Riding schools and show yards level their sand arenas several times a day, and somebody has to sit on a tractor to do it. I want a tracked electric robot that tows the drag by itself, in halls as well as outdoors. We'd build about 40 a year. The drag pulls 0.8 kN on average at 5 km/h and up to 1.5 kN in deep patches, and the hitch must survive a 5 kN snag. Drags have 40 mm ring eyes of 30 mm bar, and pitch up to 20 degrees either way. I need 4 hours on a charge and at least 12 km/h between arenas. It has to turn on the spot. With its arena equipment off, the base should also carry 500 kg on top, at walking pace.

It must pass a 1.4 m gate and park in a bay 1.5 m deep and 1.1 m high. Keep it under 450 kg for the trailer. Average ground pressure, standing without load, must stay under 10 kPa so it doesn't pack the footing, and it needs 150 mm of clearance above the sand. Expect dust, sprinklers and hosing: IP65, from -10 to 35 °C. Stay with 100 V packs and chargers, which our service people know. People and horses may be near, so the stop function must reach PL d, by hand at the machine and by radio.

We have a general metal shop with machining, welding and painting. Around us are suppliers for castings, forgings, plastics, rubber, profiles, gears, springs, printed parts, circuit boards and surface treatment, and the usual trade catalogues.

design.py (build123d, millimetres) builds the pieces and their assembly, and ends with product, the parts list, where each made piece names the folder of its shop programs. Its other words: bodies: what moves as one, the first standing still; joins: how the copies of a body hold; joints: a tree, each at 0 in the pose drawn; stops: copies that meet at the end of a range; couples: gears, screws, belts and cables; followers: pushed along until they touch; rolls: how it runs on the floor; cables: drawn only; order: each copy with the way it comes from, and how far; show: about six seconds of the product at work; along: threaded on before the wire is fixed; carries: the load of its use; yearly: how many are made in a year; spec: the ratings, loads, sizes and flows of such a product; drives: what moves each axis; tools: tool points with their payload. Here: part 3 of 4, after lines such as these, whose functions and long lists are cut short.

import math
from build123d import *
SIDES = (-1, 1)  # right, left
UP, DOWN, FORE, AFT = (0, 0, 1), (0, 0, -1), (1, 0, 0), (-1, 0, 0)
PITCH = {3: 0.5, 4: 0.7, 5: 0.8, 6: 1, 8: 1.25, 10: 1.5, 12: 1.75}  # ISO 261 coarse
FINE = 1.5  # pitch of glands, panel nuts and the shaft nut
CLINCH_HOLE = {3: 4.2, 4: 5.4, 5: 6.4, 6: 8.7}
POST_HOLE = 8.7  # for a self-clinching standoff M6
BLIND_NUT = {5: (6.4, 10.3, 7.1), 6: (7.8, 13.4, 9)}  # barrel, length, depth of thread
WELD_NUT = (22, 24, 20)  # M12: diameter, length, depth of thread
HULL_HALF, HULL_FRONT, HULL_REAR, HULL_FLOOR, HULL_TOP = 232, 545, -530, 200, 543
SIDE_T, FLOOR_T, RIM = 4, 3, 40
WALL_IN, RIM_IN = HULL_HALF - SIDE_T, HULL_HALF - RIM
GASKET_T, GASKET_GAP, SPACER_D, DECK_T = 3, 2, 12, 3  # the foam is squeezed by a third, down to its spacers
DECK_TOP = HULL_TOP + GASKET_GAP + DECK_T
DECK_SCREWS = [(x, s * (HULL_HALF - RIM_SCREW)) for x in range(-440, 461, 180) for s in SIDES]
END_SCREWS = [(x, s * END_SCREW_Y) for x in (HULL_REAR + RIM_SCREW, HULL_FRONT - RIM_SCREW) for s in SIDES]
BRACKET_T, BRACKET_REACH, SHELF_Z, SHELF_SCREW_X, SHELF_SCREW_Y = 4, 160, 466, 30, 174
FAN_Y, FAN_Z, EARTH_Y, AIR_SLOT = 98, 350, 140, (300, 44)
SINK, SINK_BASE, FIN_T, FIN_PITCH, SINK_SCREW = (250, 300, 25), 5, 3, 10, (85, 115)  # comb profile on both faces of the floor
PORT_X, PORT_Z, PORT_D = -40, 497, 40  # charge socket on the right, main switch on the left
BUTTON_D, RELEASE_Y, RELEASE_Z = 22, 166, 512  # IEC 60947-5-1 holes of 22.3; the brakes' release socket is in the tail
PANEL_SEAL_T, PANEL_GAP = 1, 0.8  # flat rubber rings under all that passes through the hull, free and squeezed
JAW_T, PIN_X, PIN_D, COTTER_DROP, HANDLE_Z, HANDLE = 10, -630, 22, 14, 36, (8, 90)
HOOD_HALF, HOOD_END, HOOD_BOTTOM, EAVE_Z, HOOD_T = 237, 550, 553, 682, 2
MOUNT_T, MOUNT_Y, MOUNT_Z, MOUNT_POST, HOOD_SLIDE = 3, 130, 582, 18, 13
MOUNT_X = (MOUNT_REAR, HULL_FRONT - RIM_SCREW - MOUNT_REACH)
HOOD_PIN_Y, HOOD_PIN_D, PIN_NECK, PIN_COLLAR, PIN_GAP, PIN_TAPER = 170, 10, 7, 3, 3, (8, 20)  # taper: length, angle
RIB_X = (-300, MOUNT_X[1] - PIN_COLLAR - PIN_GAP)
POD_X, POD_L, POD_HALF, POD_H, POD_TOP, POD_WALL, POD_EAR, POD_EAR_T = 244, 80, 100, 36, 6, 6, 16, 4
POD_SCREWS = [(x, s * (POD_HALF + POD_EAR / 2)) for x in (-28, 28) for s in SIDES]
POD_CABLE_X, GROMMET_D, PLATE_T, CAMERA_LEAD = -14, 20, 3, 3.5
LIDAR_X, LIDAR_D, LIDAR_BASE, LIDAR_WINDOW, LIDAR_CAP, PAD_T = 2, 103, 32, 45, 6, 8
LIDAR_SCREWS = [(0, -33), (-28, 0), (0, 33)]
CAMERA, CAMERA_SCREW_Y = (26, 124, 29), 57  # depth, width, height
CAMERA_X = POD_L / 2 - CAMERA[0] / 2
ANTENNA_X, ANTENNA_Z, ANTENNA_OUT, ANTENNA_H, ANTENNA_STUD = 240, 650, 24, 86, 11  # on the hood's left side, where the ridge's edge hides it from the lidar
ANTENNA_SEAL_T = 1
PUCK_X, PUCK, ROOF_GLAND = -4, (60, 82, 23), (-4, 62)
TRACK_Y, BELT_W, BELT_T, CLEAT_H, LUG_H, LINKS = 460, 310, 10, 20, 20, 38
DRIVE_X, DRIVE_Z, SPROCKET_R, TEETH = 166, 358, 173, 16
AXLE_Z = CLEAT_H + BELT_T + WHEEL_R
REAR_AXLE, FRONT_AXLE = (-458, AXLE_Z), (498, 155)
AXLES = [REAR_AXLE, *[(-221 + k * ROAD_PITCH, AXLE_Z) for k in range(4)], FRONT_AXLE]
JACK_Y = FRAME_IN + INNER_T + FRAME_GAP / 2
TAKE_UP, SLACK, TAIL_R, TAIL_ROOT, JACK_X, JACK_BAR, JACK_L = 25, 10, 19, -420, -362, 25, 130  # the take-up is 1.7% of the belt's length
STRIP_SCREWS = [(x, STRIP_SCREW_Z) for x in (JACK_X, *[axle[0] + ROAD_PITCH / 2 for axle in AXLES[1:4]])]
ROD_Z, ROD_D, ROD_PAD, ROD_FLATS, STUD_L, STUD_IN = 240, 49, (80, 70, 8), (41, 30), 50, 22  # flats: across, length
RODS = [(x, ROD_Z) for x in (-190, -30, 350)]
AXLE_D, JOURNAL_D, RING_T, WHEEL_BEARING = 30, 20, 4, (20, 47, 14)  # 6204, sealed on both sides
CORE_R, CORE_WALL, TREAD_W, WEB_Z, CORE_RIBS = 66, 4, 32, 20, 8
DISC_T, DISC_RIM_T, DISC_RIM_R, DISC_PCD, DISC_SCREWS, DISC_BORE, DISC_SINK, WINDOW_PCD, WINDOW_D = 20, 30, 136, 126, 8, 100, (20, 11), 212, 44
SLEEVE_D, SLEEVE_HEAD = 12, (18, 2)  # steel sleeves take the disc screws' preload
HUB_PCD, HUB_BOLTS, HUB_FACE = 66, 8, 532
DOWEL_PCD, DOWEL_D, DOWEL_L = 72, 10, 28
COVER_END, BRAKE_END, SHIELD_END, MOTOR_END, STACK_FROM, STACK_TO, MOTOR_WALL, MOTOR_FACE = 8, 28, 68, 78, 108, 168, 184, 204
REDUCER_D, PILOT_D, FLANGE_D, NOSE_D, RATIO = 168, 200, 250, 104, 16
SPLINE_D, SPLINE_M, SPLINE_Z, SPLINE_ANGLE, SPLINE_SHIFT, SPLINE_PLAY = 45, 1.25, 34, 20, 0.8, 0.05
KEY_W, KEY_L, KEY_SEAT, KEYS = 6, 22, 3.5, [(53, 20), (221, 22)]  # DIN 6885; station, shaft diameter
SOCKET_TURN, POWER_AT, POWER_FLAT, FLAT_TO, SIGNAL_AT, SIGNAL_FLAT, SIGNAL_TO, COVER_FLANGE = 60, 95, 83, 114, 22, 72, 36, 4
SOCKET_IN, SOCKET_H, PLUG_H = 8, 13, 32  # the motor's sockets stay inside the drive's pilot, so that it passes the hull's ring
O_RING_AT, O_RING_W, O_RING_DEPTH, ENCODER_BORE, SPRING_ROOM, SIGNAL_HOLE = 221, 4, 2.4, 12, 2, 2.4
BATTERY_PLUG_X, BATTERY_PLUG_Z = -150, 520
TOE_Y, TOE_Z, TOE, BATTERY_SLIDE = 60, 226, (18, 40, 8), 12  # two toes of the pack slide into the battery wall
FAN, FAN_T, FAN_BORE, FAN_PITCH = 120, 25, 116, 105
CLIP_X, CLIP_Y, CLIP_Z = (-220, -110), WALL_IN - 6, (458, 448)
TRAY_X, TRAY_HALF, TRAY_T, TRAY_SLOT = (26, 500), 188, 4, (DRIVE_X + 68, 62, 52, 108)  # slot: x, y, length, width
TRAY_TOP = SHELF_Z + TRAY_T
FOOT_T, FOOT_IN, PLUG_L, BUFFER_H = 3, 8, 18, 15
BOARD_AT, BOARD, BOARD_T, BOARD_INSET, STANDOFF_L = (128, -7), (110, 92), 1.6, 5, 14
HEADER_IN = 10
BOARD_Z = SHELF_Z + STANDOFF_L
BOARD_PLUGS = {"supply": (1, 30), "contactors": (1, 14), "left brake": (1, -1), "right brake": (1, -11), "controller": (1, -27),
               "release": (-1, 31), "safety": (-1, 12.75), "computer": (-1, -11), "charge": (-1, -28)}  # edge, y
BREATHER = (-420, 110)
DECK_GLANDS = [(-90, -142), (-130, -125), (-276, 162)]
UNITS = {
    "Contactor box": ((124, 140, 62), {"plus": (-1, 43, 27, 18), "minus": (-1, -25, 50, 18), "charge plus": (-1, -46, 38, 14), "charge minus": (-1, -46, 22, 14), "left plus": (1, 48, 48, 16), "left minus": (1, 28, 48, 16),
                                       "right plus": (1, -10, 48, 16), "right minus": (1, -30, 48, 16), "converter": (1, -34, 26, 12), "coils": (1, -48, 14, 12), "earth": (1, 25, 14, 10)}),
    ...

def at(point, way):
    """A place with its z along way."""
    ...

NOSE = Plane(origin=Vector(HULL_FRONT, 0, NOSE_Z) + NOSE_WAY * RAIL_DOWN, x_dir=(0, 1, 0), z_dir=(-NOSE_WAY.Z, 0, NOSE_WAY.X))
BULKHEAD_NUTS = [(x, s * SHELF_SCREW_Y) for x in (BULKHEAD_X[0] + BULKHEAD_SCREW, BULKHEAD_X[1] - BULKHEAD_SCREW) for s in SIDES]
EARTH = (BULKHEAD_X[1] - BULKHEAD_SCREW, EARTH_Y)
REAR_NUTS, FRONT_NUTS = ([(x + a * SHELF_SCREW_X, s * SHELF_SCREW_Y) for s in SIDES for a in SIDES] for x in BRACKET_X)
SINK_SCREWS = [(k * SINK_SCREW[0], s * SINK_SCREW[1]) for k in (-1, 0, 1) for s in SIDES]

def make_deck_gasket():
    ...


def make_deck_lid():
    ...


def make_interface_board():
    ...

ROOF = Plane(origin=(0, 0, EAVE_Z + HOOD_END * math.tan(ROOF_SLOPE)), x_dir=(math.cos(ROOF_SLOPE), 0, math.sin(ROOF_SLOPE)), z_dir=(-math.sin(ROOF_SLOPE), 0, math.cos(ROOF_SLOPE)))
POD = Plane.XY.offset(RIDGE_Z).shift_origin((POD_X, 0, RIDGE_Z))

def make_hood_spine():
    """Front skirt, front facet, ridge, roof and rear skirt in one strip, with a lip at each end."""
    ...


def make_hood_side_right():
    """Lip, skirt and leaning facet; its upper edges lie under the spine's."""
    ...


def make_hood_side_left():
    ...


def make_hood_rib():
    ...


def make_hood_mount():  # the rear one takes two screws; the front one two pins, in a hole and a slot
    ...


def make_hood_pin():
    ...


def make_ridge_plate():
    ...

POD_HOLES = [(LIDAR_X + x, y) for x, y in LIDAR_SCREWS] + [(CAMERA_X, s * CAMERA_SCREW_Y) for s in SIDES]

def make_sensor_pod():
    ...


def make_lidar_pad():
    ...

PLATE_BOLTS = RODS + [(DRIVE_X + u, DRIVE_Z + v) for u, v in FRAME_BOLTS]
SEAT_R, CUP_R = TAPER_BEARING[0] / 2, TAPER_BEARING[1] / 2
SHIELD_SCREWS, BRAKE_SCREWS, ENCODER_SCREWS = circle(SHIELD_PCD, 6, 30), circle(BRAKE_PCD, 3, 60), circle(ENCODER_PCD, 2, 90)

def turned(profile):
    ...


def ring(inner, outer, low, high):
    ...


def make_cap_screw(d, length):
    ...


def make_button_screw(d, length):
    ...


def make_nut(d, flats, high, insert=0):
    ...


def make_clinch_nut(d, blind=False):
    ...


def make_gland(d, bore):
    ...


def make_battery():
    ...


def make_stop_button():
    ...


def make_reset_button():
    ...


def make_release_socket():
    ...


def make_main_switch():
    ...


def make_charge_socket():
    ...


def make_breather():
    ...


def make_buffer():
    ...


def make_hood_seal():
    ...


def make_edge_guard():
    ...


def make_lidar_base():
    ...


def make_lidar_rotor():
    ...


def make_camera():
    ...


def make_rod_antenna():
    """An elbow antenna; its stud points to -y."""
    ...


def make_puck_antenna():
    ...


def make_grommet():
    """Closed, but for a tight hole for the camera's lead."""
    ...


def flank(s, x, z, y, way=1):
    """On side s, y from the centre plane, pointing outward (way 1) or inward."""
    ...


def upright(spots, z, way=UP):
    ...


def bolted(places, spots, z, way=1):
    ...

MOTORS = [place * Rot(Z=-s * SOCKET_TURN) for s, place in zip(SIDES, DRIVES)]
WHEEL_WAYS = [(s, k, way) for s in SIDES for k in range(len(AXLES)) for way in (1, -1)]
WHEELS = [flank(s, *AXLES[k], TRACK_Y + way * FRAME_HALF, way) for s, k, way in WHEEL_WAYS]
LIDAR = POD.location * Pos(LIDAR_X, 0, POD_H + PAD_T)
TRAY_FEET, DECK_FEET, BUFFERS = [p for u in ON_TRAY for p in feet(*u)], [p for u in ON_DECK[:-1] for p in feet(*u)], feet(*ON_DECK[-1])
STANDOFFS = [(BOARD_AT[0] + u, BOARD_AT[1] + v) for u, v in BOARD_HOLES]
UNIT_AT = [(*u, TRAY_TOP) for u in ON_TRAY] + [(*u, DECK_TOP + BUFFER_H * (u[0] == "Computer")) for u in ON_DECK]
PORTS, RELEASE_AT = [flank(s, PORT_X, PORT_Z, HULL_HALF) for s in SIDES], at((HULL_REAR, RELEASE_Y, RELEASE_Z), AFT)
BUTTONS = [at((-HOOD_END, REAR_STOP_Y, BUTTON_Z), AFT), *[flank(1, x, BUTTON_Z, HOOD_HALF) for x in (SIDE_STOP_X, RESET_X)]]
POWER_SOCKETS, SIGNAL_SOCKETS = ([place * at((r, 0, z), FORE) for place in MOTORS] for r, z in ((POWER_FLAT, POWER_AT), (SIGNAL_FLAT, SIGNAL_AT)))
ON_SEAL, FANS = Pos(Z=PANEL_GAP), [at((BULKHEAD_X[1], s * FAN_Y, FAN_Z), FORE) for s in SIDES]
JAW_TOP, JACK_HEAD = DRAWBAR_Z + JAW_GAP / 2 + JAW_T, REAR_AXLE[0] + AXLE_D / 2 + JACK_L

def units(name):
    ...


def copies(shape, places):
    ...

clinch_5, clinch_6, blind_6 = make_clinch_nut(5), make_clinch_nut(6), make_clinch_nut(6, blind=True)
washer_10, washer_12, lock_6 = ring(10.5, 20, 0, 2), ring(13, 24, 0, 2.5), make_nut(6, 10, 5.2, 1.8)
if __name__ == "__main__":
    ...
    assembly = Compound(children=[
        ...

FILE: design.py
        *copies(make_edge_guard(), upright([(TRAY_SLOT[0], s * TRAY_SLOT[1]) for s in SIDES], SHELF_Z)),  # Edge guard
        *copies(make_cap_screw(6, 12), upright(BULKHEAD_NUTS + FRONT_NUTS, TRAY_TOP)),  # Tray screw
        *copies(clinch_5, upright(TRAY_FEET, SHELF_Z, DOWN)),  # Tray nut
        *units("Contactor box"),  # Contactor box
        *units("Controller"),  # Controller
        *units("Inverter"),  # Inverter
        *units("Converter"),  # Converter
        *copies(make_cap_screw(5, 10), upright(TRAY_FEET, TRAY_TOP + FOOT_T) + upright(DECK_FEET, DECK_TOP + FOOT_T) + upright(BUFFERS, DECK_TOP + BUFFER_H + FOOT_T)),  # Unit screw
        *copies(ring(3, CLINCH_HOLE[3], 0, STANDOFF_L), upright(STANDOFFS, SHELF_Z)),  # Standoff
        Pos(*BOARD_AT, BOARD_Z) * make_interface_board(),  # Interface board-1
        *copies(make_cap_screw(3, 8), upright(STANDOFFS, BOARD_Z + BOARD_T)),  # Board screw
        Location() * make_battery(),  # Battery-1
        *copies(make_cap_screw(6, 12), upright(REAR_NUTS, SHELF_Z + 4)),  # Battery screw
        *copies(ring(PORT_D, 47, 0, PANEL_SEAL_T), PORTS),  # Port seal
        PORTS[0] * ON_SEAL * make_charge_socket(),  # Charge socket-1
        PORTS[1] * ON_SEAL * make_main_switch(),  # Main switch-1
        *copies(make_nut(PORT_D, 46, 7), [flank(s, PORT_X, PORT_Z, WALL_IN, -1) for s in SIDES]),  # Port nut
        *copies(ring(BUTTON_D, 29, 0, PANEL_SEAL_T), [*BUTTONS, RELEASE_AT]),  # Button seal
        *copies(make_stop_button(), [place * ON_SEAL for place in BUTTONS[:2]]),  # Stop button
        BUTTONS[2] * ON_SEAL * make_reset_button(),  # Reset button-1
        RELEASE_AT * ON_SEAL * make_release_socket(),  # Release socket-1
        *copies(make_nut(BUTTON_D, 27, 6), bolted(BUTTONS, [(0, 0)], -HOOD_T, -1) + bolted([RELEASE_AT], [(0, 0)], -FLOOR_T, -1)),  # Button nut
        Pos(Z=HULL_TOP) * make_deck_gasket(),  # Deck gasket-1
        *copies(ring(6.4, SPACER_D, 0, GASKET_GAP), upright(DECK_SCREWS + END_SCREWS, HULL_TOP)),  # Gasket spacer
        Pos(Z=HULL_TOP + GASKET_GAP) * make_deck_lid(),  # Deck lid-1
        *copies(make_button_screw(6, 16), upright(DECK_SCREWS, DECK_TOP) + upright(END_SCREWS, DECK_TOP + MOUNT_T)),  # Deck screw
        *copies(make_clinch_nut(5, blind=True), upright(DECK_FEET + BUFFERS, DECK_TOP - DECK_T, DOWN)),  # Deck nut
        *copies(make_buffer(), upright(BUFFERS, DECK_TOP)),  # Rubber buffer
        *units("Computer"),  # Computer
        *units("Router"),  # Router
        *units("Inertial unit"),  # Inertial unit
        *units("Safety relay"),  # Safety relay
        *copies(ring(16, 20, 0, PANEL_SEAL_T), upright(DECK_GLANDS, DECK_TOP)),  # Gland seal
        *copies(make_gland(16, 7), upright(DECK_GLANDS, DECK_TOP + PANEL_GAP)),  # Deck gland
        *copies(make_nut(16, 20, 5), upright(DECK_GLANDS, DECK_TOP - DECK_T, DOWN)),  # Deck gland nut
        Pos(*BREATHER, DECK_TOP) * ring(12, 17, 0, PANEL_SEAL_T),  # Breather seal-1
        Pos(*BREATHER, DECK_TOP) * ON_SEAL * make_breather(),  # Breather-1
        at((*BREATHER, DECK_TOP - DECK_T), DOWN) * make_nut(12, 17, 5),  # Breather nut-1
        *copies(make_hood_mount(), [Pos(x, 0, DECK_TOP) for x in MOUNT_X]),  # Hood mount
        *copies(ring(6, POST_HOLE, 0, MOUNT_POST), [at((MOUNT_X[0] + MOUNT_T, s * MOUNT_Y, MOUNT_Z), AFT) for s in SIDES]),  # Mount nut
        Location() * make_hood_spine(),  # Hood spine-1

        Location() * make_hood_side_right(),  # Hood side right-1
        Location() * make_hood_side_left(),  # Hood side left-1
        *copies(make_hood_rib(), [Pos(x) for x in RIB_X]),  # Hood rib
        *copies(make_hood_pin(), [at((RIB_X[1], s * HOOD_PIN_Y, MOUNT_Z), FORE) for s in SIDES]),  # Hood pin
        *copies(lock_6, [at((RIB_X[1] - HOOD_T, s * HOOD_PIN_Y, MOUNT_Z), AFT) for s in SIDES]),  # Pin nut
        Pos(Z=HOOD_BOTTOM) * make_hood_seal(),  # Hood seal-1
        *copies(make_button_screw(6, 12), [at((-HOOD_END, s * MOUNT_Y, MOUNT_Z), AFT) for s in SIDES]),  # Hood screw
        POD.location * Pos(Z=-HOOD_T - PLATE_T) * make_ridge_plate(),  # Ridge plate-1
        *copies(clinch_5, bolted([POD.location], POD_SCREWS, -HOOD_T - PLATE_T, -1)),  # Ridge nut
        POD.location * Pos(POD_CABLE_X) * make_grommet(),  # Grommet-1
        POD.location * make_sensor_pod(),  # Sensor pod-1
        *copies(make_cap_screw(5, 12), bolted([POD.location], POD_SCREWS, POD_EAR_T)),  # Pod screw
        LIDAR * Pos(Z=-PAD_T) * make_lidar_pad(),  # Lidar pad-1
        LIDAR * make_lidar_base(),  # Lidar base-1
        LIDAR * ring(LIDAR_D - 8, LIDAR_D - 2, LIDAR_BASE, LIDAR_BASE + LIDAR_WINDOW),  # Lidar window-1
        LIDAR * Pos(Z=LIDAR_BASE + LIDAR_WINDOW) * turned([(0, 0), (LIDAR_D / 2 - 1, 0), (LIDAR_D / 2 - 1, LIDAR_CAP, 3), (0, LIDAR_CAP)]),  # Lidar cap-1
        LIDAR * make_lidar_rotor(),  # Lidar rotor-1
        *copies(make_cap_screw(4, 20), bolted([LIDAR], LIDAR_SCREWS, -PAD_T - POD_TOP, -1)),  # Lidar screw
        POD.location * Pos(CAMERA_X, 0, POD_H - POD_TOP) * make_camera(),  # Camera-1
        *copies(make_button_screw(4, 12), bolted([POD.location], POD_HOLES[3:], POD_H)),  # Camera screw
        flank(1, ANTENNA_X, ANTENNA_Z, HOOD_HALF) * ring(6.4, 11, 0, ANTENNA_SEAL_T),  # Antenna washer-1
        Pos(ANTENNA_X, HOOD_HALF + ANTENNA_SEAL_T, ANTENNA_Z) * make_rod_antenna(),  # Rod antenna-1
        flank(1, ANTENNA_X, ANTENNA_Z, HOOD_HALF - HOOD_T, -1) * make_nut(6, 10, 3),  # Antenna nut-1
        ROOF.location * Pos(PUCK_X) * make_puck_antenna(),  # Puck antenna-1
        ROOF.location * Pos(*ROOF_GLAND) * make_gland(12, 5.5),  # Roof gland-1
        *copies(make_nut(12, 17, 5), bolted([ROOF.location], [(PUCK_X, 0), ROOF_GLAND], -HOOD_T, -1)),  # Roof nut
    ])


# ---------------------------------------------------------------- product

def numbered(piece, count, first=1):
    return [f"{piece}-{k}" for k in range(first, first + count)]


def share(k, *pieces):
    """The k-th set of copies; a piece is a name, or a name and how many a set has."""
    return [name for p in pieces for name in (numbered(p[0], p[1], k * p[1] + 1) if isinstance(p, tuple) else [f"{p}-{k + 1}"])]


def put(names, way=None, travel=60):
    return {"put": [names] if isinstance(names, str) else names, **({"from": list(way), "travel": travel} if way else {})}


def put_inside(names, *moves):
    """Comes down through the deck opening; moves lead from its place to under the opening."""
    return {"put": [names] if isinstance(names, str) else names, "path": [*moves, (0, 0, HULL_TOP - HULL_FLOOR + 20)]}


def group(name, *steps):
    return {"group": name, "steps": list(steps)}


def made(name, material, finish, folder=None):
    return {name: {"folder": folder or name.lower().replace(" ", "_"), "material": material, "finish": finish}}


def bought(what, finish="zinc steel", grams=None, material=None, threads=None):
    return {"bought": what, "finish": finish, **{k: v for k, v in (("grams", grams), ("material", material), ("threads", threads)) if v}}


def thread(male, d, start, end, pitch=None):
    return {"male": male, "d": d, "pitch": pitch or PITCH[d], "from": list(start), "to": list(end)}


def stud(d, length, pitch=FINE):
    return [thread(True, d, (0, 0, 0), (0, 0, -length), pitch)]


def panel_nut(d, high):
    return bought(f"panel nut M{d}x1.5", "nickel", material="brass", threads=[thread(False, d, (0, 0, 0), (0, 0, high), FINE)])


def world(place, *point):
    return list((place * Pos(*point)).position)


def heading(place, way=UP):
    return [round(a - b, 6) for a, b in zip(world(place, *way), world(place, 0, 0, 0))]


STEEL, PLATE, SHEET_ALU, ALU = "mild steel S235", "structural steel S355", "aluminium 5052-H32", "aluminium 6061-T6"
BLACK, RED, DARK = "black paint", "#74191c paint", "blackened steel"
REDUCER, BRAKE, ENCODER = f"two-stage planetary reducer {RATIO}:1, 1100 Nm peak, output hub splined to JIS D 2001 {SPLINE_D} x {SPLINE_Z} x {SPLINE_M}", "spring-applied holding brake 24 V 26 W 32 Nm", "magnetic rotor encoder 5 V, hollow shaft 12"
# The winding gives 0.27 Nm an ampere: 100 A for 27 Nm, 245 A for 66 Nm, and 83 V peak between lines at 3600 rpm, which is under the pack's voltage, so no field is weakened and a stop at speed can't overcharge the inverters.
# At the sprocket that is 400 Nm for good up to 580 degrees a second (6.5 km/h), 4.4 kW from there to 15 km/h, and 1000 Nm for 10 s
MOTOR = "frameless synchronous motor 150 x 60, 100 V 4.4 kW, 3600 rpm at most, 0.27 Nm/A, 27 Nm rated, 66 Nm peak, with thermistor"
LIDAR_UNIT, TAPER = "16-channel lidar 24 V 8 W, with its scanning motor", "tapered roller bearing 32010 X"
PIECES = {
    **{k: v for name in ("Hull floor", "Hull side right", "Hull side left", "Battery wall", "Bulkhead", "Battery guide", "Shelf bracket", "Outer plate right", "Outer plate left") for k, v in made(name, STEEL, BLACK).items()},
    **{k: v for name in ("Doubler", "Rod pad", "Hitch cheek", "Drawbar", "Hitch jaw") for k, v in made(name, PLATE, BLACK).items()},
    **made("Nose rail", STEEL, "dark grey paint"), **made("Hitch pin", "steel C45", "zinc steel"),
    **made("Axle", "steel C45", "zinc steel"), **made("Spacer ring", "free-cutting steel 11SMnPb30", "zinc steel"), **made("Jack block", PLATE, BLACK), **made("Spacer rod", ALU, BLACK), **made("Inner plate", ALU, BLACK),
    **made("Seal sleeve", "stainless steel 303", DARK), **made("Wear strip", "acetal (POM)", "black plastic"), **made("Heat sink", "aluminium 6063-T6", "black anodised aluminium"), **made("Cheek shim", "stainless steel 304", DARK),
    **made("Wheel core", "PA6-GF30", "black plastic"), **made("Wheel tyre", "rubber NR", "black rubber"), **made("Idler tyre", "rubber NR", "black rubber"), **made("Sprocket disc", "acetal (POM)", "black plastic"),
    **made("Drive hub", "aluminium 7075-T6", BLACK), **made("Output shaft", "alloy steel 42CrMo4", "zinc steel"), **made("Axle housing", "aluminium A356", BLACK),
    **made("Motor housing", ALU, "aluminium"), **made("End shield", ALU, "aluminium"), **made("Motor shaft", "alloy steel 42CrMo4", "steel"), **made("Brake cover", ALU, "aluminium"),
    **made("Tray", SHEET_ALU, "aluminium"), **made("Interface board", "FR4", "green plastic"), **made("Deck gasket", "foam", "black rubber"), **made("Deck lid", SHEET_ALU, BLACK), **made("Hood mount", STEEL, BLACK),
    **{k: v for name in ("Hood spine", "Hood side right", "Hood side left", "Hood rib") for k, v in made(name, SHEET_ALU, RED).items()},
    **made("Hood pin", "stainless steel 303", "stainless steel"), **made("Ridge plate", SHEET_ALU, "aluminium"), **made("Sensor pod", ALU, BLACK), **made("Lidar pad", SHEET_ALU, BLACK),
    **{name: bought("CLINCH M6") for name in ("Bulkhead nut", "Bracket nut")},
    **{name: bought("CLINCH M5") for name in ("Tray nut", "Ridge nut")},
    **{name: bought(f"blind self-clinching nut M{d}, closed end", material="steel", threads=[thread(False, d, (0, 0, -0.9), (0, 0, BLIND_NUT[d][2]))]) for name, d in (("Rim nut", 6), ("Rail nut", 6), ("Deck nut", 5))},
    **{name: bought("closed weld nut M12", BLACK, material=STEEL, threads=[thread(False, 12, (0, 0, 0), (0, 0, WELD_NUT[2]))]) for name in ("Rod nut", "Cheek nut")},
    # Screws that have no lock nut are set with medium thread locker, but for the jack screws and the earth screw; the hub bolts are of grade 10.9
    **{name: bought(what) for name, what in {
        "Flank bolt": "ISO4017 M10x25", "Flank nut": "ISO7040 M10", "Rail screw": "ISO7380 M6x12", "Hub bolt": "ISO4762 M10x100", "Hub dowel": f"ISO2338 {DOWEL_D}x{DOWEL_L}",
        "Reducer screw": "ISO4762 M6x35", "Brake screw": "ISO4762 M6x50", "Encoder screw": "ISO4762 M3x20", "Shield screw": "ISO4762 M5x25", "Rod stud": f"ROD M12x{STUD_L}",
        "Axle bolt": "ISO4017 M10x20", "Tray screw": "ISO4762 M6x12", "Unit screw": "ISO4762 M5x10", "Standoff": f"STANDOFF M3x{STANDOFF_L}", "Fan nut": "CLINCH M4", "Fan screw": "ISO4762 M4x30", "Earth screw": "ISO4762 M6x10",
        "Board screw": "ISO4762 M3x8", "Battery screw": "ISO4762 M6x12", "Deck screw": "ISO7380 M6x16", "Pin nut": "ISO7040 M6", "Hood screw": "ISO7380 M6x12", "Pod screw": "ISO4762 M5x12", "Lidar screw": "ISO4762 M4x20",
        "Antenna nut": "ISO4035 M6", "Mount nut": f"STANDOFF M6x{MOUNT_POST}", "Sink screw": "ISO4762 M6x25", "Sink nut": "ISO7040 M6", "Strip nut": "ISO7040 M6"}.items()},
    **{name: bought(what, "dark grey paint") for name, what in {
        "Cheek bolt": "ISO4017 M12x30", "Housing bolt": "ISO4762 M10x30", "Housing washer": "ISO7089 M10", "Disc screw": "ISO4762 M8x25", "Frame bolt": "ISO4017 M12x35", "Frame washer": "ISO7089 M12",
        "Block bolt": "ISO4017 M10x25", "Block washer": "ISO7089 M10", "Jack screw": f"ISO4017 M12x{JACK_L}", "Jack locknut": "ISO4032 M12", "Camera screw": "ISO7380 M4x12", "Strip screw": "ISO7380 M6x30"}.items()},
    **{name: bought("BEARING 6204", DARK) for name in ("Wheel bearing inner", "Wheel bearing outer")},
    **{name: bought("BEARING 6205", "steel") for name in ("Motor bearing inner", "Motor bearing outer")},
    "Taper cone": bought(TAPER, "steel", 270, "bearing steel"), "Taper cup": bought(TAPER, "steel", 110, "bearing steel"),
    "Cheek washer": bought("washer DIN 440 M12, 13.5 x 44 x 4", "dark grey paint", material="steel"), "Axle washer": bought("washer DIN 6340 M10, 10.5 x 28 x 4", material="steel"),
    "Spring cotter": {**bought("spring cotter clip DIN 11024, wire 4", material="spring steel"), "flexible": True}, "Key": bought(f"parallel key DIN 6885 A {KEY_W} x {KEY_W} x {KEY_L}", "steel", material="steel"),
    **{name: bought(f"bonded sealing washer {size}, steel with NBR lip", material="steel") for name, size in (("Flank washer", "10.5 x 20 x 2"), ("Sink washer", "6.4 x 11 x 1"), ("Antenna washer", "6.4 x 11 x 1"))},
    "Pin handle": bought(f"spring pin ISO 8752 {HANDLE[0]} x {HANDLE[1]}", material="spring steel"), "Gasket spacer": bought(f"spacer washer 6.4 x {SPACER_D} x {GASKET_GAP}", "stainless steel", material="stainless steel 304"),
    "Wave spring": {**bought("wave washer for a 6205 bearing, free height 3.5, 120 N at 2", DARK, material="spring steel"), "flexible": True},
    "Disc sleeve": bought(f"headed compression limiter 8.4 x {SLEEVE_D} x {DISC_T - DISC_SINK[1]}, knurled", material="steel"), "Breather": bought("pressure-equalising vent M12x1.5, IP67", "grey plastic", 4, threads=stud(12, 10)),
    "Housing O-ring": bought("ORING 194.6x3", "black rubber", material="rubber NBR"), "Cassette seal": bought("cassette shaft seal 65 x 85 x 12", "black rubber", 70, "rubber NBR"),
    "Shaft nut": bought("self-locking shaft nut M50x1.5", "steel", 150, "steel", [thread(False, 2 * SEAT_R, (0, 0, 0), (0, 0, -11), FINE)]),
    "Reducer case": bought(REDUCER, "grey paint", 5600, "steel"), "Reducer sun": bought(REDUCER, "steel", 300, "steel"), "Reducer carrier": bought(REDUCER, "steel", 4600, "steel"),
    "Stator": bought(MOTOR, "copper", 4900, "electrical steel"), "Rotor": bought(MOTOR, "steel", 2700, "steel"),
    "Brake body": bought(BRAKE, DARK, 2500, "steel", [thread(False, 3, (*p, BRAKE_END), (*p, BRAKE_END + 10)) for p in ENCODER_SCREWS]), "Brake rotor": bought(BRAKE, "steel", 300, "steel"),
    "Encoder head": bought(ENCODER, "black plastic", 50), "Encoder ring": bought(ENCODER, "steel", 25, "steel"),
    "Power socket": bought("sealed motor socket M25x1.5, three poles 125 A, 280 A for 10 s, and a thermistor pair", "nickel", 70, "brass", [*stud(25, SOCKET_IN), thread(True, 28, (0, 0, 4), (0, 0, SOCKET_H), FINE)]),
    "Power plug": bought("keyed, shielded motor plug, three poles 125 A, 280 A for 10 s, and a thermistor pair", "nickel", 90, "brass", [thread(False, 28, (0, 0, 5), (0, 0, SOCKET_H), FINE)]),
    "Signal socket": bought("sealed socket M16x1.5, eight poles 3 A", "nickel", 20, "brass", [*stud(16, SOCKET_IN), thread(True, 16, (0, 0, 4), (0, 0, SOCKET_H), 0.75)]),
    "Signal plug": bought("keyed plug M16, eight poles 3 A, for two leads", "nickel", 25, "brass", [thread(False, 16, (0, 0, 5), (0, 0, SOCKET_H), 0.75)]),
    "Wheel seal": bought("radial shaft seal DIN 3760 AS 28 x 47 x 7, with dust lip", "black rubber", 12, "rubber NBR"),
    "Deck gland": bought("GLAND M16", "grey plastic"), "Roof gland": bought("GLAND M12", "black plastic"),
    **{name: bought(f"flat sealing ring for M{d}, {PANEL_SEAL_T} thick", "black rubber", material="rubber EPDM") for name, d in (("Port seal", PORT_D), ("Button seal", BUTTON_D), ("Gland seal", 16), ("Breather seal", 12))},
    "Deck gland nut": panel_nut(16, 5), "Roof nut": panel_nut(12, 5), "Breather nut": panel_nut(12, 5), "Button nut": panel_nut(BUTTON_D, 6), "Port nut": panel_nut(PORT_D, 7),
    "Track belt": bought(f"endless rubber track belt {BELT_W} wide, {LINKS} links, corded", "#2b2624 rubber", 16800, "rubber NR"),
    "Battery": bought("lithium-ion battery pack 100 V 8.8 kWh 250 A in its own case, with fuse, protection, management and thermistors", "grey paint", 70000, "aluminium"),
    "Contactor box": bought("contactor box 100 V 250 A: main and branch fuses, precharge, two main contactors with mirror contacts, two-pole charge contactor, insulation monitor", "black plastic", 2100),
    "Controller": bought("vehicle controller 24 V 6 W, CAN, with watchdog", "aluminium", 800, "aluminium"), "Inverter": bought("motor inverter 100 V, 110 A rated and 280 A peak a phase, 120 A from the supply at most, CAN", "aluminium", 2300, "aluminium"),
    "Converter": bought("isolated converter 100 V to 24 V 300 W", "aluminium", 800, "aluminium"), "Computer": bought("sealed fanless computer 24 V 60 W", "dark grey paint", 3400, "aluminium"),
    "Router": bought("sealed IP67 router with satellite receiver 24 V 8 W", "grey paint", 550, "aluminium"), "Inertial unit": bought("sealed IP67 inertial unit 24 V 1 W", "orange paint", 110, "aluminium"),
    "Safety relay": bought("sealed IP67 safety relay with radio stop receiver 24 V 5 W, PL d: two pulsed channels, reset on the falling edge, feedback loop, three force-guided outputs 3 A", "yellow paint", 600, "aluminium"),
    "Rubber buffer": bought("rubber buffer 20 x 15, M5 stud and socket", "black rubber", 12, "rubber NR", [*stud(5, 8, PITCH[5]), thread(False, 5, (0, 0, BUFFER_H), (0, 0, BUFFER_H - 9))]),
    "Charge socket": bought("sealed charge socket 100 V 32 A with flap, pilot pin and a break contact that the plug opens, M40", "grey plastic", 140, threads=stud(PORT_D, 20)),
    "Main switch": bought("sealed battery main switch 120 V 250 A, M40", "red plastic", 260, threads=stud(PORT_D, 20)),
    "Stop button": bought("sealed emergency stop button 22 mm, two break contacts, 24 V 3 A", "red plastic", 60, threads=stud(BUTTON_D, 16)),
    "Reset button": bought("sealed push button 22 mm, one make contact, 24 V 3 A", "blue plastic", 35, threads=stud(BUTTON_D, 16)),
    "Release socket": bought("sealed two-pole panel socket 22 mm with cap, 24 V 5 A", "black plastic", 30, threads=stud(BUTTON_D, 16)),
    "Hood seal": bought("self-adhesive hollow EPDM sponge seal 8 x 7, 30 N a metre at 5", "black rubber", 30, "foam"), "Grommet": bought(f"sealing membrane grommet IP67 for a hole of {GROMMET_D}, for one lead", "black rubber", material="rubber EPDM"),
    "Fan": bought(f"fan {FAN} x {FAN_T}, 24 V 5 W", "black plastic", 170), "Edge guard": bought(f"clip-on edge guard for a sheet of {TRAY_T}", "black rubber", material="rubber EPDM"),
    "Cable clip": bought("self-adhesive clip for two cables of 5", "black plastic", 3), "Earth lug": bought("crimped ring terminal M6, 6 mm2", "nickel", material="copper"),
    "Lidar base": bought(LIDAR_UNIT, "#b9b4ac paint", 330, "aluminium", [thread(False, 4, (*p, 0), (*p, 9)) for p in LIDAR_SCREWS]), "Lidar window": bought(LIDAR_UNIT, "black plastic", 50),
    "Lidar cap": bought(LIDAR_UNIT, "white paint", 90, "aluminium"), "Lidar rotor": bought(LIDAR_UNIT, "dark grey plastic", 360),
    "Camera": bought("sealed stereo depth camera 5 V 3 W", "black plastic", 116, threads=[thread(False, 4, (0, s * CAMERA_SCREW_Y, 0), (0, s * CAMERA_SCREW_Y, -8)) for s in SIDES]),
    "Rod antenna": bought("elbow antenna for the radio stop, M6 stud", "black plastic", 20, threads=[thread(True, 6, (0, 0, 0), (0, -ANTENNA_STUD, 0))]),
    "Puck antenna": bought("sealed satellite and mobile radio antenna, M12 stud", "black plastic", 170, threads=stud(12, 12)),
}

PIECES["Jack block"]["threads"] = [thread(False, 12, (JACK_BAR / 2, 0, 0), (-JACK_BAR / 2, 0, 0))]

JACK_BACK = AXLES[1][0] - AXLE_D / 2 - JACK_HEAD - 7.5  # until the jack screw's head meets the next axle
LOCK_BACK = JACK_HEAD - JACK_X - JACK_BAR / 2 - 10.8  # until the locknut meets that head
turning = lambda travel: 360 * travel / PITCH[12]
NAMES = ("right", "left")
LEFT = (0, 1, 0)
bodies, joints, couples, followers, stops, drives, joins, order = {"hull": []}, [], [], [], [], [], [], []

# Hull: clinch nuts are pressed in first; the skin's seams and corner reliefs, the doublers, pads and weld nuts are MIG welded all round and watertight, and the two cross walls are stitched, clear of the doublers.
HULL_SIDES, WALLS = ("Hull side right-1", "Hull side left-1"), ("Battery wall-1", "Bulkhead-1")
for k, side in enumerate(HULL_SIDES):
    joins += [[name, side, "weld"] for name in ("Hull floor-1", *WALLS, *share(k, "Doubler", ("Rod pad", len(RODS)), ("Cheek nut", 3)))]
    joins += [[name, "Hull floor-1", "weld"] for name in (WALLS[k], *share(k, "Battery guide", ("Rod pad", len(RODS))))]
    joins += [[nut, pad, "weld"] for nut, pad in zip(*(share(k, (name, len(RODS))) for name in ("Rod nut", "Rod pad")))]
    joins += [[f"{name}-{k + 1}", "Drawbar-1", "weld"] for name in ("Hitch cheek", "Hitch jaw")]
    joins += [[name, side, "press"] for name in numbered("Rim nut", len(DECK_SCREWS))[k::2]]
RIM_NUTS, LIP_NUTS, FAN_NUTS = numbered("Rim nut", len(DECK_SCREWS + END_SCREWS)), (numbered("Bulkhead nut", 2), numbered("Bulkhead nut", 3, 3)), numbered("Fan nut", 8)
joins += [[name, "Hull floor-1", "press"] for name in RIM_NUTS[len(DECK_SCREWS):] + numbered("Rail nut", 2)]
joins += [[name, WALLS[0], "press"] for name in LIP_NUTS[0]] + [[name, WALLS[1], "press"] for name in LIP_NUTS[1] + FAN_NUTS]
joins += [[name, f"Shelf bracket-{k + 1}", "press"] for k in range(4) for name in share(k, ("Bracket nut", 2))] + [["Pin handle-1", "Hitch pin-1", "press"]]
order += [put("Hull floor-1"), put(RIM_NUTS[len(DECK_SCREWS):], DOWN, 10), put(numbered("Rail nut", 2), heading(NOSE.location, DOWN), 10),
          group("battery wall", put(WALLS[0]), put(LIP_NUTS[0], DOWN, 10)), group("bulkhead", put(WALLS[1]), put(LIP_NUTS[1], DOWN, 10), put(FAN_NUTS, AFT, 10)),
          put("@battery wall", UP, 360), put("@bulkhead", UP, 360), put(numbered("Battery guide", 2), UP, 360)]
for k, s in enumerate(SIDES):
    order += [group(f"{NAMES[k]} flank", put(HULL_SIDES[k]), put(RIM_NUTS[k:len(DECK_SCREWS):2], DOWN, 10), put(share(k, "Doubler", ("Rod pad", len(RODS)), ("Cheek nut", 3)), (0, -s, 0)), put(share(k, ("Rod nut", len(RODS))), (0, -s, 0))),
              put(f"@{NAMES[k]} flank", (0, s, 0))]
# Both heat sinks are bedded on the coated hull's floor in heat-conducting silicone, which also seals the screws' holes; the inner one is tilted to pass the walls' lips
order += [{**put_inside("Heat sink-2", (40, 0, 0)), "turn": {"at": [DRIVE_X - SINK[0] / 2, 0, HULL_FLOOR + FLOOR_T + SINK[2]], "axis": LEFT, "angle": -60}}, put("Heat sink-1", DOWN),
          put(numbered("Sink washer", len(SINK_SCREWS)), DOWN), put(numbered("Sink screw", len(SINK_SCREWS)), DOWN), put(numbered("Sink nut", len(SINK_SCREWS)), UP, 360)]
order += [put("Nose rail-1", heading(NOSE.location)), put(numbered("Rail screw", 2), heading(NOSE.location)),
          group("hitch", put("Drawbar-1"), put("Hitch jaw-1", UP), put("Hitch jaw-2", DOWN), put("Hitch cheek-1", (0, -1, 0)), put("Hitch cheek-2", LEFT)), put("@hitch", AFT, 120),
          group("pin", put("Hitch pin-1"), put("Pin handle-1", LEFT)), put("@pin", UP, 120), put("Spring cotter-1", LEFT, 80)]

for k, s in enumerate(SIDES):
    side, out, inward, axis = NAMES[k], (0, s, 0), (0, -s, 0), [DRIVE_X, s * TRACK_Y, DRIVE_Z]
    one = lambda name: f"{name}-{k + 1}"
    many = lambda name, count: share(k, (name, count))
    sprocket, rotor, tension, jack, lock = (f"{side} {what}" for what in ("sprocket", "rotor", "tensioner", "jack", "locknut"))
    plate, belt = f"Outer plate {side}-1", one("Track belt")
    order += [put(one("Cheek washer"), out), put(many("Cheek bolt", 3), out), put(one("Cheek shim"), UP, 160)]  # the bolts are drawn tight once the shim is in

    # Drive: motor, reducer and axle housing go into the hull as one
    bodies[sprocket] = share(k, "Output shaft", "Shaft nut", "Reducer carrier", "Drive hub", ("Taper cone", 2), ("Hub bolt", HUB_BOLTS), ("Hub dowel", 2), ("Sprocket disc", 2), ("Disc sleeve", 2 * DISC_SCREWS), ("Disc screw", 2 * DISC_SCREWS))
    bodies[rotor] = share(k, "Motor shaft", "Rotor", "Reducer sun", "Brake rotor", "Encoder ring", ("Key", 2), ("Motor bearing inner", 2))
    joints += [{"name": name, "type": "hinge", "on": "hull", "moves": name, "at": axis, "axis": LEFT} for name in (sprocket, rotor)]
    couples += [{"follows": rotor, "drive": sprocket, "ratio": RATIO, "between": [one("Reducer sun"), one("Reducer carrier")], "unit": True}]
    drives += [{"joint": sprocket, "by": [one("Stator"), one("Rotor")], "rated": 400, "peak": 1000, "speed": 1350, "brake": True}]
    cones, cups, keys, inners, outers, discs = (many(name, 2) for name in ("Taper cone", "Taper cup", "Key", "Motor bearing inner", "Motor bearing outer", "Sprocket disc"))
    joins += [[name, one("Axle housing"), "press"] for name in (*cups, one("Cassette seal"))] + [[name, one("Output shaft"), "press"] for name in cones + many("Hub dowel", 2)]
    joins += [[name, one("Motor shaft"), "press"] for name in (*inners, *keys, one("Rotor"))] + [[name, one("Motor shaft"), "glue"] for name in share(k, "Brake rotor", "Encoder ring")]
    joins += [[one("Stator"), one("Motor housing"), "glue"], [outers[0], one("Motor housing"), "press"]]  # the rear bearing floats against its wave washer
    sleeves, screws = ([share(2 * k + n, (name, DISC_SCREWS)) for n in range(2)] for name in ("Disc sleeve", "Disc screw"))
    joins += [[name, disc, "press"] for disc, names in zip(discs, sleeves) for name in names]
    radial = heading(MOTORS[k], FORE)
    order += [
        group(f"{side} motor shaft", put(one("Motor shaft")), put(one("Rotor"), inward, 160), put([inners[0], outers[0]], out), put([inners[1], outers[1]], inward, 80), put(keys[1], radial, 10)),
        group(f"{side} motor", put(one("Motor housing")), put(one("Stator"), inward, 110), put(f"@{side} motor shaft", inward, 170), put(one("Wave spring"), inward, 80), put(one("End shield"), inward, 80), put(keys[0], radial, 10),
              put(share(k, "Brake body", "Brake rotor"), inward), put(many("Brake screw", 3), inward), put(share(k, "Encoder head", "Encoder ring"), inward), put(many("Encoder screw", 2), inward),
              put(one("Brake cover"), inward), put(many("Shield screw", 6), inward), put(share(k, "Power socket", "Signal socket"), radial, 20)),
        group(f"{side} output shaft", put(one("Output shaft")), put(many("Hub dowel", 2), out, 20)),
        group(f"{side} drive", put(one("Axle housing")), put([cones[1], cups[1]], out), put(one("Cassette seal"), out), put(f"@{side} output shaft", out, 180), put([cones[0], cups[0]], inward, 120), put(one("Shaft nut"), inward, 100),
              put(share(k, "Reducer case", "Reducer sun", "Reducer carrier"), inward, 70), put(f"@{side} motor", inward), put(many("Reducer screw", 12), inward), {"put": [one("Housing O-ring")], "in_place": "opened"}),
        put(f"@{side} drive", out, 240), put(many("Housing washer", 8), out), put(many("Housing bolt", 8), out), put(share(k, "Power plug", "Signal plug"), radial, 20)]

    # Each spacer rod is screwed to the hull from outside, by its stud and its flats; slings round the front and rear rods lift and lash the robot
    for bar, stud_name in zip(many("Spacer rod", len(RODS)), many("Rod stud", len(RODS))):
        order += [group(bar.lower(), put(bar), put(stud_name, inward, 30)), put(f"@{bar.lower()}", out)]

    # Wheels: each is a body of its own, turned by the belt; a shoulder between its bearings holds it on them.
    # The tyre is cured onto the core in its mould, not pushed on
    mounted = {1: [], -1: []}
    for n, (wheel_side, axle, way) in enumerate(WHEEL_WAYS):
        if wheel_side != s:
            continue
        name, away, toward = f"{side} {'outer' if way > 0 else 'inner'} wheel {axle + 1}", (0, s * way, 0), (0, -s * way, 0)
        front = AXLES[axle] == FRONT_AXLE
        core, rubber = f"Wheel core-{n + 1}", f"Idler tyre-{2 * k + n % 2 + 1}" if front else f"Wheel tyre-{n - 2 * k + 1}"
        collars, seals, races, shells = (share(n, (piece, 2)) for piece in ("Seal sleeve", "Wheel seal", "Wheel bearing inner", "Wheel bearing outer"))
        bodies[name] = [core, rubber, *shells, *seals]
        if AXLES[axle] == REAR_AXLE:
            bodies.setdefault(tension, [many("Axle", len(AXLES))[0]]).extend(collars + races + share(n, "Spacer ring", "Axle washer", "Axle bolt"))
        joints += [{"name": name, "type": "hinge", "on": tension if AXLES[axle] == REAR_AXLE else "hull", "moves": name, "at": world(WHEELS[n], 0, 0, WEB_Z), "axis": LEFT}]
        couples += [{"follows": name, "drive": sprocket, "between": [rubber, discs[way < 0]], "belt": belt}]
        joins += [[rubber, core, "overmould"], *[[shell, core, "press"] for shell in shells + seals]]
        order += [group(name, put(core), put(rubber, away), put([races[0], shells[0]], toward, 30), put(f"Spacer ring-{n + 1}", away, 35), put([races[1], shells[1]], away, 30),
                        *[put(names[end], way_in, 15) for end, way_in in enumerate((toward, away)) for names in (seals, collars)])]
        mounted[way] += [put(f"@{name}", away), put(f"Axle washer-{n + 1}", away, 10), put(f"Axle bolt-{n + 1}", away, 30)]

    # Tensioner: the belt holds the rear axle against the jack screw, and the locknut is backed off to set it.
    # The axle's two bolts (25 Nm) also clamp it in its slots, and are eased first
    bodies[jack], bodies[lock] = [one("Jack screw")], [one("Jack locknut")]
    rear_axle, next_axle, line = *many("Axle", len(AXLES))[:2], [REAR_AXLE[0], s * JACK_Y, AXLE_Z]
    screw, grip = {"type": "screw", "at": line, "axis": FORE, "pitch": PITCH[12]}, [one("Jack locknut"), one("Jack block")]
    joints += [{"name": tension, "type": "slide", "on": "hull", "moves": tension, "at": line, "axis": FORE, "range": [-TAKE_UP, SLACK], "holds_by": [rear_axle, one("Jack screw")]},
               {"name": jack, **screw, "on": "hull", "moves": jack, "range": [turning(-TAKE_UP), turning(JACK_BACK)], "after": {lock: turning(LOCK_BACK)}, "holds_by": grip},
               {"name": lock, **screw, "on": jack, "moves": lock, "range": [0, turning(LOCK_BACK)], "holds_by": grip}]
    followers += [{"joint": tension, "between": [rear_axle, one("Jack screw")], "toward": 1}]
    stops += [{"joint": tension, "at": end, "between": [rear_axle, one("Inner plate")]} for end in (-TAKE_UP, SLACK)]
    stops += [{"joint": jack, "at": turning(JACK_BACK), "between": [one("Jack screw"), next_axle]}, {"joint": lock, "at": turning(LOCK_BACK), "between": [one("Jack locknut"), one("Jack screw")]}]
    order += [
        group(f"{side} jack", put(one("Jack screw")), put(one("Jack locknut"), AFT, JACK_L), put(one("Jack block"), AFT, JACK_L)),
        *[group(f"{side} {which} plate", put(name), put(share(2 * k + n, "Wear strip"), way), put(share(2 * k + n, ("Strip screw", len(STRIP_SCREWS))), back), put(share(2 * k + n, ("Strip nut", len(STRIP_SCREWS))), way))
          for n, (which, name, way, back) in enumerate((("outer", plate, inward, out), ("inner", one("Inner plate"), out, inward)))],
        group(f"{side} track frame", put(f"@{side} inner plate"), put(many("Axle", len(AXLES)), out), put(f"@{side} jack", out), put(f"@{side} outer plate", out),
              *[put(many(name, 2)[n], way) for n, way in enumerate((out, inward)) for name in ("Block washer", "Block bolt")], *mounted[-1]),
        put(f"@{side} track frame", out, 100), put(many("Frame washer", len(PLATE_BOLTS)), out), put(many("Frame bolt", len(PLATE_BOLTS)), out),
        group(f"{side} sprocket", put(one("Drive hub")), *[put(names, way, 70) for n, way in enumerate((out, inward)) for names in (discs[n], sleeves[n], screws[n])]),
        put(f"@{side} sprocket", out, 140), put(many("Hub bolt", HUB_BOLTS), out, 110), put(belt, out, BELT_W), *mounted[1]]  # the slack belt slides on before the outer wheels

    # Brackets for tray and battery; charge socket or main switch
    order += [group(f"bracket {n + 1}", put(f"Shelf bracket-{n + 1}"), put(share(n, ("Bracket nut", 2)), DOWN, 10)) for n in (k, k + 2)]
    order += [put_inside(f"@bracket {n + 1}", (0, -60 * s, 0), (x, 0, 0)) for n, x in ((k, 40), (k + 2, -40))]
    order += [put(many("Flank washer", 4), out), put(many("Flank bolt", 4), out), *[put_inside(many("Flank nut", 4)[n:n + 2], (0, -60 * s, 0), (x, 0, 0)) for n, x in ((0, 40), (2, -40))],
              put(one("Port seal"), out), put(("Charge socket-1", "Main switch-1")[k], out), put(one("Port nut"), inward)]

# Hitch: the pin turns freely in its jaws, with the cotter clipped on. The cotter also pulls off by hand, and the pin then lifts out to take a drag's eye
bodies["hitch pin"] = ["Hitch pin-1", "Pin handle-1", "Spring cotter-1"]
joins += [["Spring cotter-1", "Hitch pin-1", "clamp"]]
joints += [{"name": "hitch pin", "type": "hinge", "on": "hull", "moves": "hitch pin", "at": [PIN_X, 0, JAW_TOP], "axis": UP, "slack": True}]
bodies["lidar rotor"] = ["Lidar rotor-1"]
joints += [{"name": "lidar", "type": "hinge", "on": "hull", "moves": "lidar rotor", "at": world(LIDAR, 0, 0, 0), "axis": UP}]
drives += [{"joint": "lidar", "by": ["Lidar base-1", "Lidar rotor-1"], "rated": 0.02, "peak": 0.05, "speed": 7200}]

# Electrics, deck and hood; the hood's seams are TIG welded and ground flush. Clinch nuts hold by the sheet that flows into their groove, not by a press fit
HOOD_SIDES, UNIT_SCREWS = ("Hood side right-1", "Hood side left-1"), numbered("Unit screw", len(TRAY_FEET + DECK_FEET + BUFFERS))
joins += [[name, "Tray-1", "press"] for name in numbered("Tray nut", len(TRAY_FEET)) + numbered("Standoff", 4)]
joins += [[name, "Deck lid-1", "press"] for name in numbered("Deck nut", len(DECK_FEET + BUFFERS))] + [[name, "Hood mount-1", "press"] for name in numbered("Mount nut", 2)]
joins += [[name, "Ridge plate-1", "press"] for name in numbered("Ridge nut", 4)] + [["Hood seal-1", name, "glue"] for name in (*HOOD_SIDES, "Hood spine-1")]
joins += [[name, side, "weld"] for side in HOOD_SIDES for name in ("Hood spine-1", *numbered("Hood rib", 2))] + [["Grommet-1", "Hood spine-1", "snap"]]
joins += [[name, "Tray-1", "clamp"] for name in numbered("Edge guard", 2)]
SPACERS = numbered("Gasket spacer", len(DECK_SCREWS + END_SCREWS))
joins += [["Deck gasket-1", "Deck lid-1", "glue"]] + [[name, "Deck gasket-1", "press"] for name in SPACERS] + [[name, HULL_SIDES[1], "glue"] for name in numbered("Cable clip", 2)]
ROOF_UP, ROOF_DOWN = heading(ROOF.location), heading(ROOF.location, DOWN)
order += [
    put("Button seal-4", AFT), put("Release socket-1", AFT), put("Button nut-4", FORE), put_inside(numbered("Cable clip", 2), (0, -60, 0)),
    put_inside(numbered("Fan", 2), (10, 0, 0)), put_inside(numbered("Fan screw", 8), (40, 0, 0)), put("Earth lug-1", UP, 100), put("Earth screw-1", UP, 100),
    group("tray", put("Tray-1"), put(numbered("Tray nut", len(TRAY_FEET)) + numbered("Standoff", 4), DOWN, 20), {"put": numbered("Edge guard", 2), "in_place": "opened"},
          put(["Contactor box-1", "Controller-1", *numbered("Inverter", 2), "Converter-1", "Interface board-1"], UP),
          put(UNIT_SCREWS[:len(TRAY_FEET)] + numbered("Board screw", 4), UP, 80)),
    put("@tray", UP, 100), put(numbered("Tray screw", len(BULKHEAD_NUTS + FRONT_NUTS)), UP, 100), put_inside("Battery-1", (-BATTERY_SLIDE, 0, 0)), put(numbered("Battery screw", len(REAR_NUTS)), UP, 100),
    group("deck", put("Deck lid-1"), put(numbered("Deck nut", len(DECK_FEET + BUFFERS)), DOWN, 10), put(numbered("Gland seal", len(DECK_GLANDS)) + ["Breather seal-1"], UP),
          put(numbered("Rubber buffer", 4) + numbered("Deck gland", len(DECK_GLANDS)) + ["Breather-1"], UP), put(numbered("Deck gland nut", len(DECK_GLANDS)) + ["Breather nut-1"], DOWN),
          put(["Computer-1", "Router-1", "Inertial unit-1", "Safety relay-1"], UP), put(UNIT_SCREWS[len(TRAY_FEET):], UP, 90), put("Deck gasket-1", DOWN), put(SPACERS, DOWN, 10)),
    group("rear mount", put("Hood mount-1"), put(numbered("Mount nut", 2), FORE, 20)),
    put("@deck", UP), put("@rear mount", UP), put("Hood mount-2", UP), put(numbered("Deck screw", len(DECK_SCREWS + END_SCREWS)), UP),
    group("pod", put("Sensor pod-1"), put("Lidar pad-1", UP),
          put(["Lidar base-1", "Lidar window-1", "Lidar cap-1", "Lidar rotor-1"], UP), put(numbered("Lidar screw", 3), DOWN), put("Camera-1", DOWN), put(numbered("Camera screw", 2), UP, 100)),
    group("ridge plate", put("Ridge plate-1"), put(numbered("Ridge nut", 4), DOWN, 10)),
    group("hood", put("Hood spine-1"), put(HOOD_SIDES[0], (0, -1, 0)), put(numbered("Hood rib", 2), LEFT, 2 * HOOD_HALF), put(HOOD_SIDES[1], LEFT), put(numbered("Hood pin", 2), FORE, 20), put(numbered("Pin nut", 2), AFT, 20),
          put("Hood seal-1", DOWN, 20), put("Grommet-1", UP, 10), put("@ridge plate", DOWN), put("@pod", UP), put(numbered("Pod screw", 4), UP),
          put(["Puck antenna-1", "Roof gland-1"], ROOF_UP, 20), put(numbered("Roof nut", 2), ROOF_DOWN, 20),
          put("Button seal-1", AFT), put("Stop button-1", AFT), put("Button nut-1", FORE),
          put(numbered("Button seal", 2, 2) + ["Antenna washer-1"], LEFT), put(["Stop button-2", "Reset button-1", "Rod antenna-1"], LEFT), put(numbered("Button nut", 2, 2) + ["Antenna nut-1"], (0, -1, 0))),
    {"put": ["@hood"], "path": [[-HOOD_SLIDE, 0, 0], [0, 0, 120]]}, put(numbered("Hood screw", 2), AFT)]

def socket(name, key, k=0):
    _, x, y, z = [u for u in UNIT_AT if u[0] == name][k]
    (length, _, _), sockets = UNITS[name]
    end, v, high, _ = sockets[key]
    return x + end * (length / 2 + PLUG_L), y + v, z + high


def header(key):
    end, y = BOARD_PLUGS[key]
    return BOARD_AT[0] + end * (BOARD[0] / 2 - HEADER_IN), BOARD_AT[1] + y, BOARD_Z + BOARD_T + 4


def ahead(point, x):
    return x, point[1], point[2]


def lead(d, colour, *corners, radius=0):
    """A cable through corners, each rounded to a little over three diameters or to radius."""
    corners = [Vector(*c) for c in corners]
    ways = [(b - a).normalized() for a, b in zip(corners, corners[1:])]
    points = [(corners[0], ways[0])]
    for before, corner, after, u, v in zip(corners, corners[1:], corners[2:], ways, ways[1:]):
        reach = math.tan(math.radians(u.get_angle(v)) / 2)
        back = max(3.15 * d * reach, min(radius * reach, 0.45 * (corner - before).length, 0.45 * (after - corner).length), 2)
        crown = [(corner + (v - u).normalized() * back / reach * (math.hypot(1, reach) - 1), (u + v).normalized())] if reach > 0.8 else []
        points += [(corner - u * back, u), *crown, (corner + v * back, v)]
    points += [(corners[-1], ways[-1])]
    points = [p for k, p in enumerate(points) if k == 0 or (p[0] - points[k - 1][0]).dot(p[1]) > 1 or k == len(points) - 1]
    return {"d": d, "finish": f"{colour} rubber", "through": [["hull", [round(c, 1) for c in p], [round(c, 3) for c in way]] for p, way in points]}


def dogleg(d, colour, start, end, x0, x1=None):
    """From one socket along x to x0, across, and from x1 along x into the other."""
    return lead(d, colour, start, ahead(start, x0), ahead(end, x0 if x1 is None else x1), end)


def plug_way(k, station, z):
    """The point at height z on the line out of a motor's plug."""
    return world(MOTORS[k], (z - DRIVE_Z) / math.sin(math.radians(SOCKET_TURN)), 0, station)


# 100 V, 250 A: battery (own fuse) > main switch > contactor box (fuse, precharge, two contactors) on 35 mm2; on to each inverter on 16 mm2 (120 A at most); 3 x 16 mm2 shielded (100 A, 245 A for 10 s), with the thermistor pair, to each motor's plug.
# 100 V, 32 A: charge socket (for an angled plug) > a 6 mm2 lead for each pole > two-pole charge contactor and fuse in the box. The charger's 24 V on the pilot pin, which mates last and parts first, pulls that contactor in, so the open socket is dead.
# 100 V, 4 A: contactor box > converter, fused, ahead of the main contactors. The 100 V circuit floats; the hull is bonded to the insulation monitor by the earth screw, whose seat is masked from the powder.
# 24 V, 12 A: converter > interface board (10 A) > computer (5 A), controller and its fans (2 A), safety relay (2 A), brakes (2.5 A). Two of the relay's outputs feed one main contactor each; the third, on the brakes' fuse, feeds both brakes (1.1 A each).
# Stops: either button, the radio stop, the loss of its signal, or a plug in the charge socket opens all three outputs: contactors, inverters' enable and brakes drop, whatever the controller does.
# The relay arms only when the reset button is pressed and let go, and both contactors' mirror contacts are shut. The rod antenna is its own. Suppressor diodes let the brakes' current die in 50 ms.
# To park, the controller sets the brakes by a transistor, which it reads back. To tow a dead robot, 24 V from a hand-held pack on the release socket lifts both brakes, and feeds nothing else.
# Each encoder (5 V) goes to its inverter. CAN joins battery, controller, inverters and computer. The computer feeds and reads lidar, camera, inertial unit and router; the flat antenna's two leads go to the router.
# Heat: levelling at 2.2 kW leaves 400 W in the drives' bay. Its skin (6 W/K), the floor's heat sinks (4 W/K) and the axle housings with the inner plates (7 W/K) hold it 24 K over the air outside; the thermistors
# cut the torque back in a long, hard pull. The battery's bay lies outside the fans' loop, and stays within 10 K.
# The three leads through the deck lie in loops on the battery, so that the lid can be stood aside; the hood's leads end in plugs, and the reset's lies in a loop on the safety relay, so that the hood can be lifted to reach them. The pod is open below and drains; the camera's lead enters the hood through the sealed grommet.
PORT_Y, OVER = WALL_IN - 28, BATTERY_PLUG_Z
BOX, BRAIN, PC = (lambda key: socket("Contactor box", key)), (lambda key: socket("Controller", key)), (lambda key: socket("Computer", key))
SAFETY, CHARGE_X = lambda key: socket("Safety relay", key), PORT_X + PORT_D / 2
RELEASE_X, LOOP_Z, IN_POD = HULL_REAR + 38, (531, 515), lambda *p: world(POD.location, *p)
RESET_LOOP_X, RESET_LOOP_Z = -100, 604
ON_ROOF = lambda spot, z: world(ROOF.location, *spot, z)
cables = [
    lead(11, "orange", (BATTERY_PLUG_X, 45, OVER), (BATTERY_PLUG_X, PORT_Y, OVER), (PORT_X - 55, PORT_Y, PORT_Z), (PORT_X - PORT_D / 2, PORT_Y, PORT_Z)),
    dogleg(11, "orange", (PORT_X + PORT_D / 2, PORT_Y, PORT_Z), BOX("plus"), -3, 31),
    lead(11, "orange", (BATTERY_PLUG_X + 20, 45, OVER), (BATTERY_PLUG_X + 20, (end := BOX("minus"))[1], OVER), end),
    *[dogleg(6.5, "orange", (CHARGE_X, -PORT_Y + 8, z), BOX(f"charge {pole}"), 23) for pole, z in (("plus", PORT_Z + 8), ("minus", PORT_Z - 5))],
    lead(5, "grey", (start := (CHARGE_X, -PORT_Y - 8, PORT_Z)), ahead(start, 0), (38, start[1], (end := header("charge"))[2]), ahead(end, 38), end),
    lead(5, "grey", (BATTERY_PLUG_X + 20, -45, OVER + 4), (BATTERY_PLUG_X + 20, (end := BRAIN("battery"))[1], OVER + 4), (0, end[1], OVER), ahead(end, 34), end),
    *[dogleg(8.5, "orange", BOX(f"left {pole}"), socket("Inverter", pole, 1), 235, 287) for pole in ("plus", "minus")],
    *[dogleg(8.5, "orange", BOX(f"right {pole}"), socket("Inverter", pole), x) for pole, x in (("plus", 280), ("minus", 264))],
    dogleg(6, "orange", BOX("converter"), socket("Converter", "in"), 225, 296),
    lead(6, "black", (start := socket("Converter", "out")), ahead(start, 285), (228, 12, 500), ahead(header("supply"), 192), header("supply")),
    dogleg(5, "black", BOX("coils"), header("contactors"), 226),
    dogleg(5, "black", BRAIN("board"), header("controller"), 226),
    dogleg(5, "grey", BRAIN("right"), socket("Inverter", "bus"), 240, 280),
    dogleg(5, "grey", BRAIN("left"), socket("Inverter", "bus", 1), 228, 292),
    *[lead(15, "orange", world(place, 68, 0, POWER_AT), world(place, POWER_FLAT - SOCKET_IN, 0, POWER_AT)) for place in MOTORS],
    *[lead(4.4, "green", world(place, 29, 0, SIGNAL_AT - SIGNAL_HOLE), world(place, SIGNAL_FLAT - SOCKET_IN, 0, SIGNAL_AT - SIGNAL_HOLE)) for place in MOTORS],
    *[lead(4.4, "black", world(place, 40, 0, BRAKE_END - 2.2), world(place, 55, 0, SIGNAL_AT + SIGNAL_HOLE), world(place, SIGNAL_FLAT - SOCKET_IN, 0, SIGNAL_AT + SIGNAL_HOLE)) for place in MOTORS],
    *[lead(19, "orange", world(POWER_SOCKETS[k], 0, 0, PLUG_H), plug_way(k, POWER_AT, (end := socket("Inverter", "motor", k))[2]), end) for k in range(2)],
    *[lead(4.4, "green", world(MOTORS[k], SIGNAL_FLAT + PLUG_H, 0, SIGNAL_AT - SIGNAL_HOLE), plug_way(k, SIGNAL_AT - SIGNAL_HOLE, (end := socket("Inverter", "encoder", k))[2]),
           *([(284, -45, end[2]), ahead(end, 284)] if s < 0 else [ahead(end, 292)]), end) for k, s in enumerate(SIDES)],
    *[lead(4.4, "black", world(MOTORS[k], SIGNAL_FLAT + PLUG_H, 0, SIGNAL_AT + SIGNAL_HOLE), plug_way(k, SIGNAL_AT + SIGNAL_HOLE, 530), ahead(header(f"{side} brake"), 206), header(f"{side} brake")) for k, side in enumerate(NAMES)],
    lead(5, "yellow", (RELEASE_X, RELEASE_Y + BUTTON_D / 2, RELEASE_Z), (RELEASE_X, 214, RELEASE_Z), (-325, 214, RELEASE_Z), (-270, CLIP_Y, CLIP_Z[0]), (-20, CLIP_Y, CLIP_Z[0]),
         (10, 208, (end := header("release"))[2] - 4), (34, 200, end[2] - 4), (34, end[1], end[2] - 4), ahead(end, 70), end),
    lead(4, "black", (start := BRAIN("fan")), ahead(start, 232), (262, -205, start[2]), (318, -205, start[2]), (318, -205, FAN_Z + 40), (318, -FAN_Y - FAN / 2, FAN_Z + 40)),
    lead(4, "black", *[(318, s * (FAN_Y - FAN / 2), FAN_Z + 40) for s in SIDES]),
    dogleg(4, "green", BOX("earth"), (EARTH[0] - 18, EARTH[1], SHELF_Z + 3), 220, 250),
    lead(6.5, "black", (start := header("computer")), ahead(start, 34), (34, start[1], LOOP_Z[0]), (34, -68, LOOP_Z[0]), (-145, -68, LOOP_Z[0]), (-205, -68, LOOP_Z[1]), (-370, -68, LOOP_Z[1]), (-370, DECK_GLANDS[0][1], LOOP_Z[1]),
         (*DECK_GLANDS[0], LOOP_Z[1]), (*DECK_GLANDS[0], 628), (30, DECK_GLANDS[0][1], 628), ahead(PC("supply"), 55), PC("supply")),
    lead(6, "grey", (start := BRAIN("computer")), ahead(start, 34), (0, start[1], LOOP_Z[0]), (-145, start[1], LOOP_Z[0]), (-205, start[1], LOOP_Z[1]), (-350, start[1], LOOP_Z[1]), (-350, DECK_GLANDS[1][1], LOOP_Z[1]),
         (*DECK_GLANDS[1], LOOP_Z[1]), (*DECK_GLANDS[1], PC("bus")[2]), (20, DECK_GLANDS[1][1], PC("bus")[2]), ahead(PC("bus"), 75), PC("bus")),
    lead(7, "yellow", (start := header("safety")), ahead(start, 34), (34, start[1], LOOP_Z[0]), (34, 67, LOOP_Z[0]), (-190, 67, LOOP_Z[0]), (-240, 67, LOOP_Z[1]), (-370, 67, LOOP_Z[1]), (-370, DECK_GLANDS[2][1], LOOP_Z[1]),
         (*DECK_GLANDS[2], LOOP_Z[1]), (*DECK_GLANDS[2], 625), (-229, DECK_GLANDS[2][1], 625), ahead(SAFETY("board"), -229), SAFETY("board")),
    lead(5, "blue", (start := world(BUTTONS[2], 0, 0, -29.2)), (start[0], (end := SAFETY("reset"))[1], start[2]), (RESET_LOOP_X, end[1], start[2]), (RESET_LOOP_X, end[1], RESET_LOOP_Z),
         (start[0], end[1], RESET_LOOP_Z), ahead(end, start[0]), end),
    lead(5, "yellow", (start := world(BUTTONS[1], 0, 0, -47.2)), (start[0], (end := SAFETY("side stop"))[1], start[2]), (300, end[1], 680), (-250, end[1], 680), ahead(end, -250), end),
    lead(5, "yellow", (start := world(BUTTONS[0], 0, 0, -47.2)), ahead(start, -255), (-255, (end := SAFETY("rear stop"))[1], start[2]), ahead(end, -255), end),
    dogleg(6, "grey", socket("Router", "network"), PC("router"), -20, 60),
    dogleg(5, "grey", socket("Inertial unit", "bus"), PC("imu"), 30, 78),
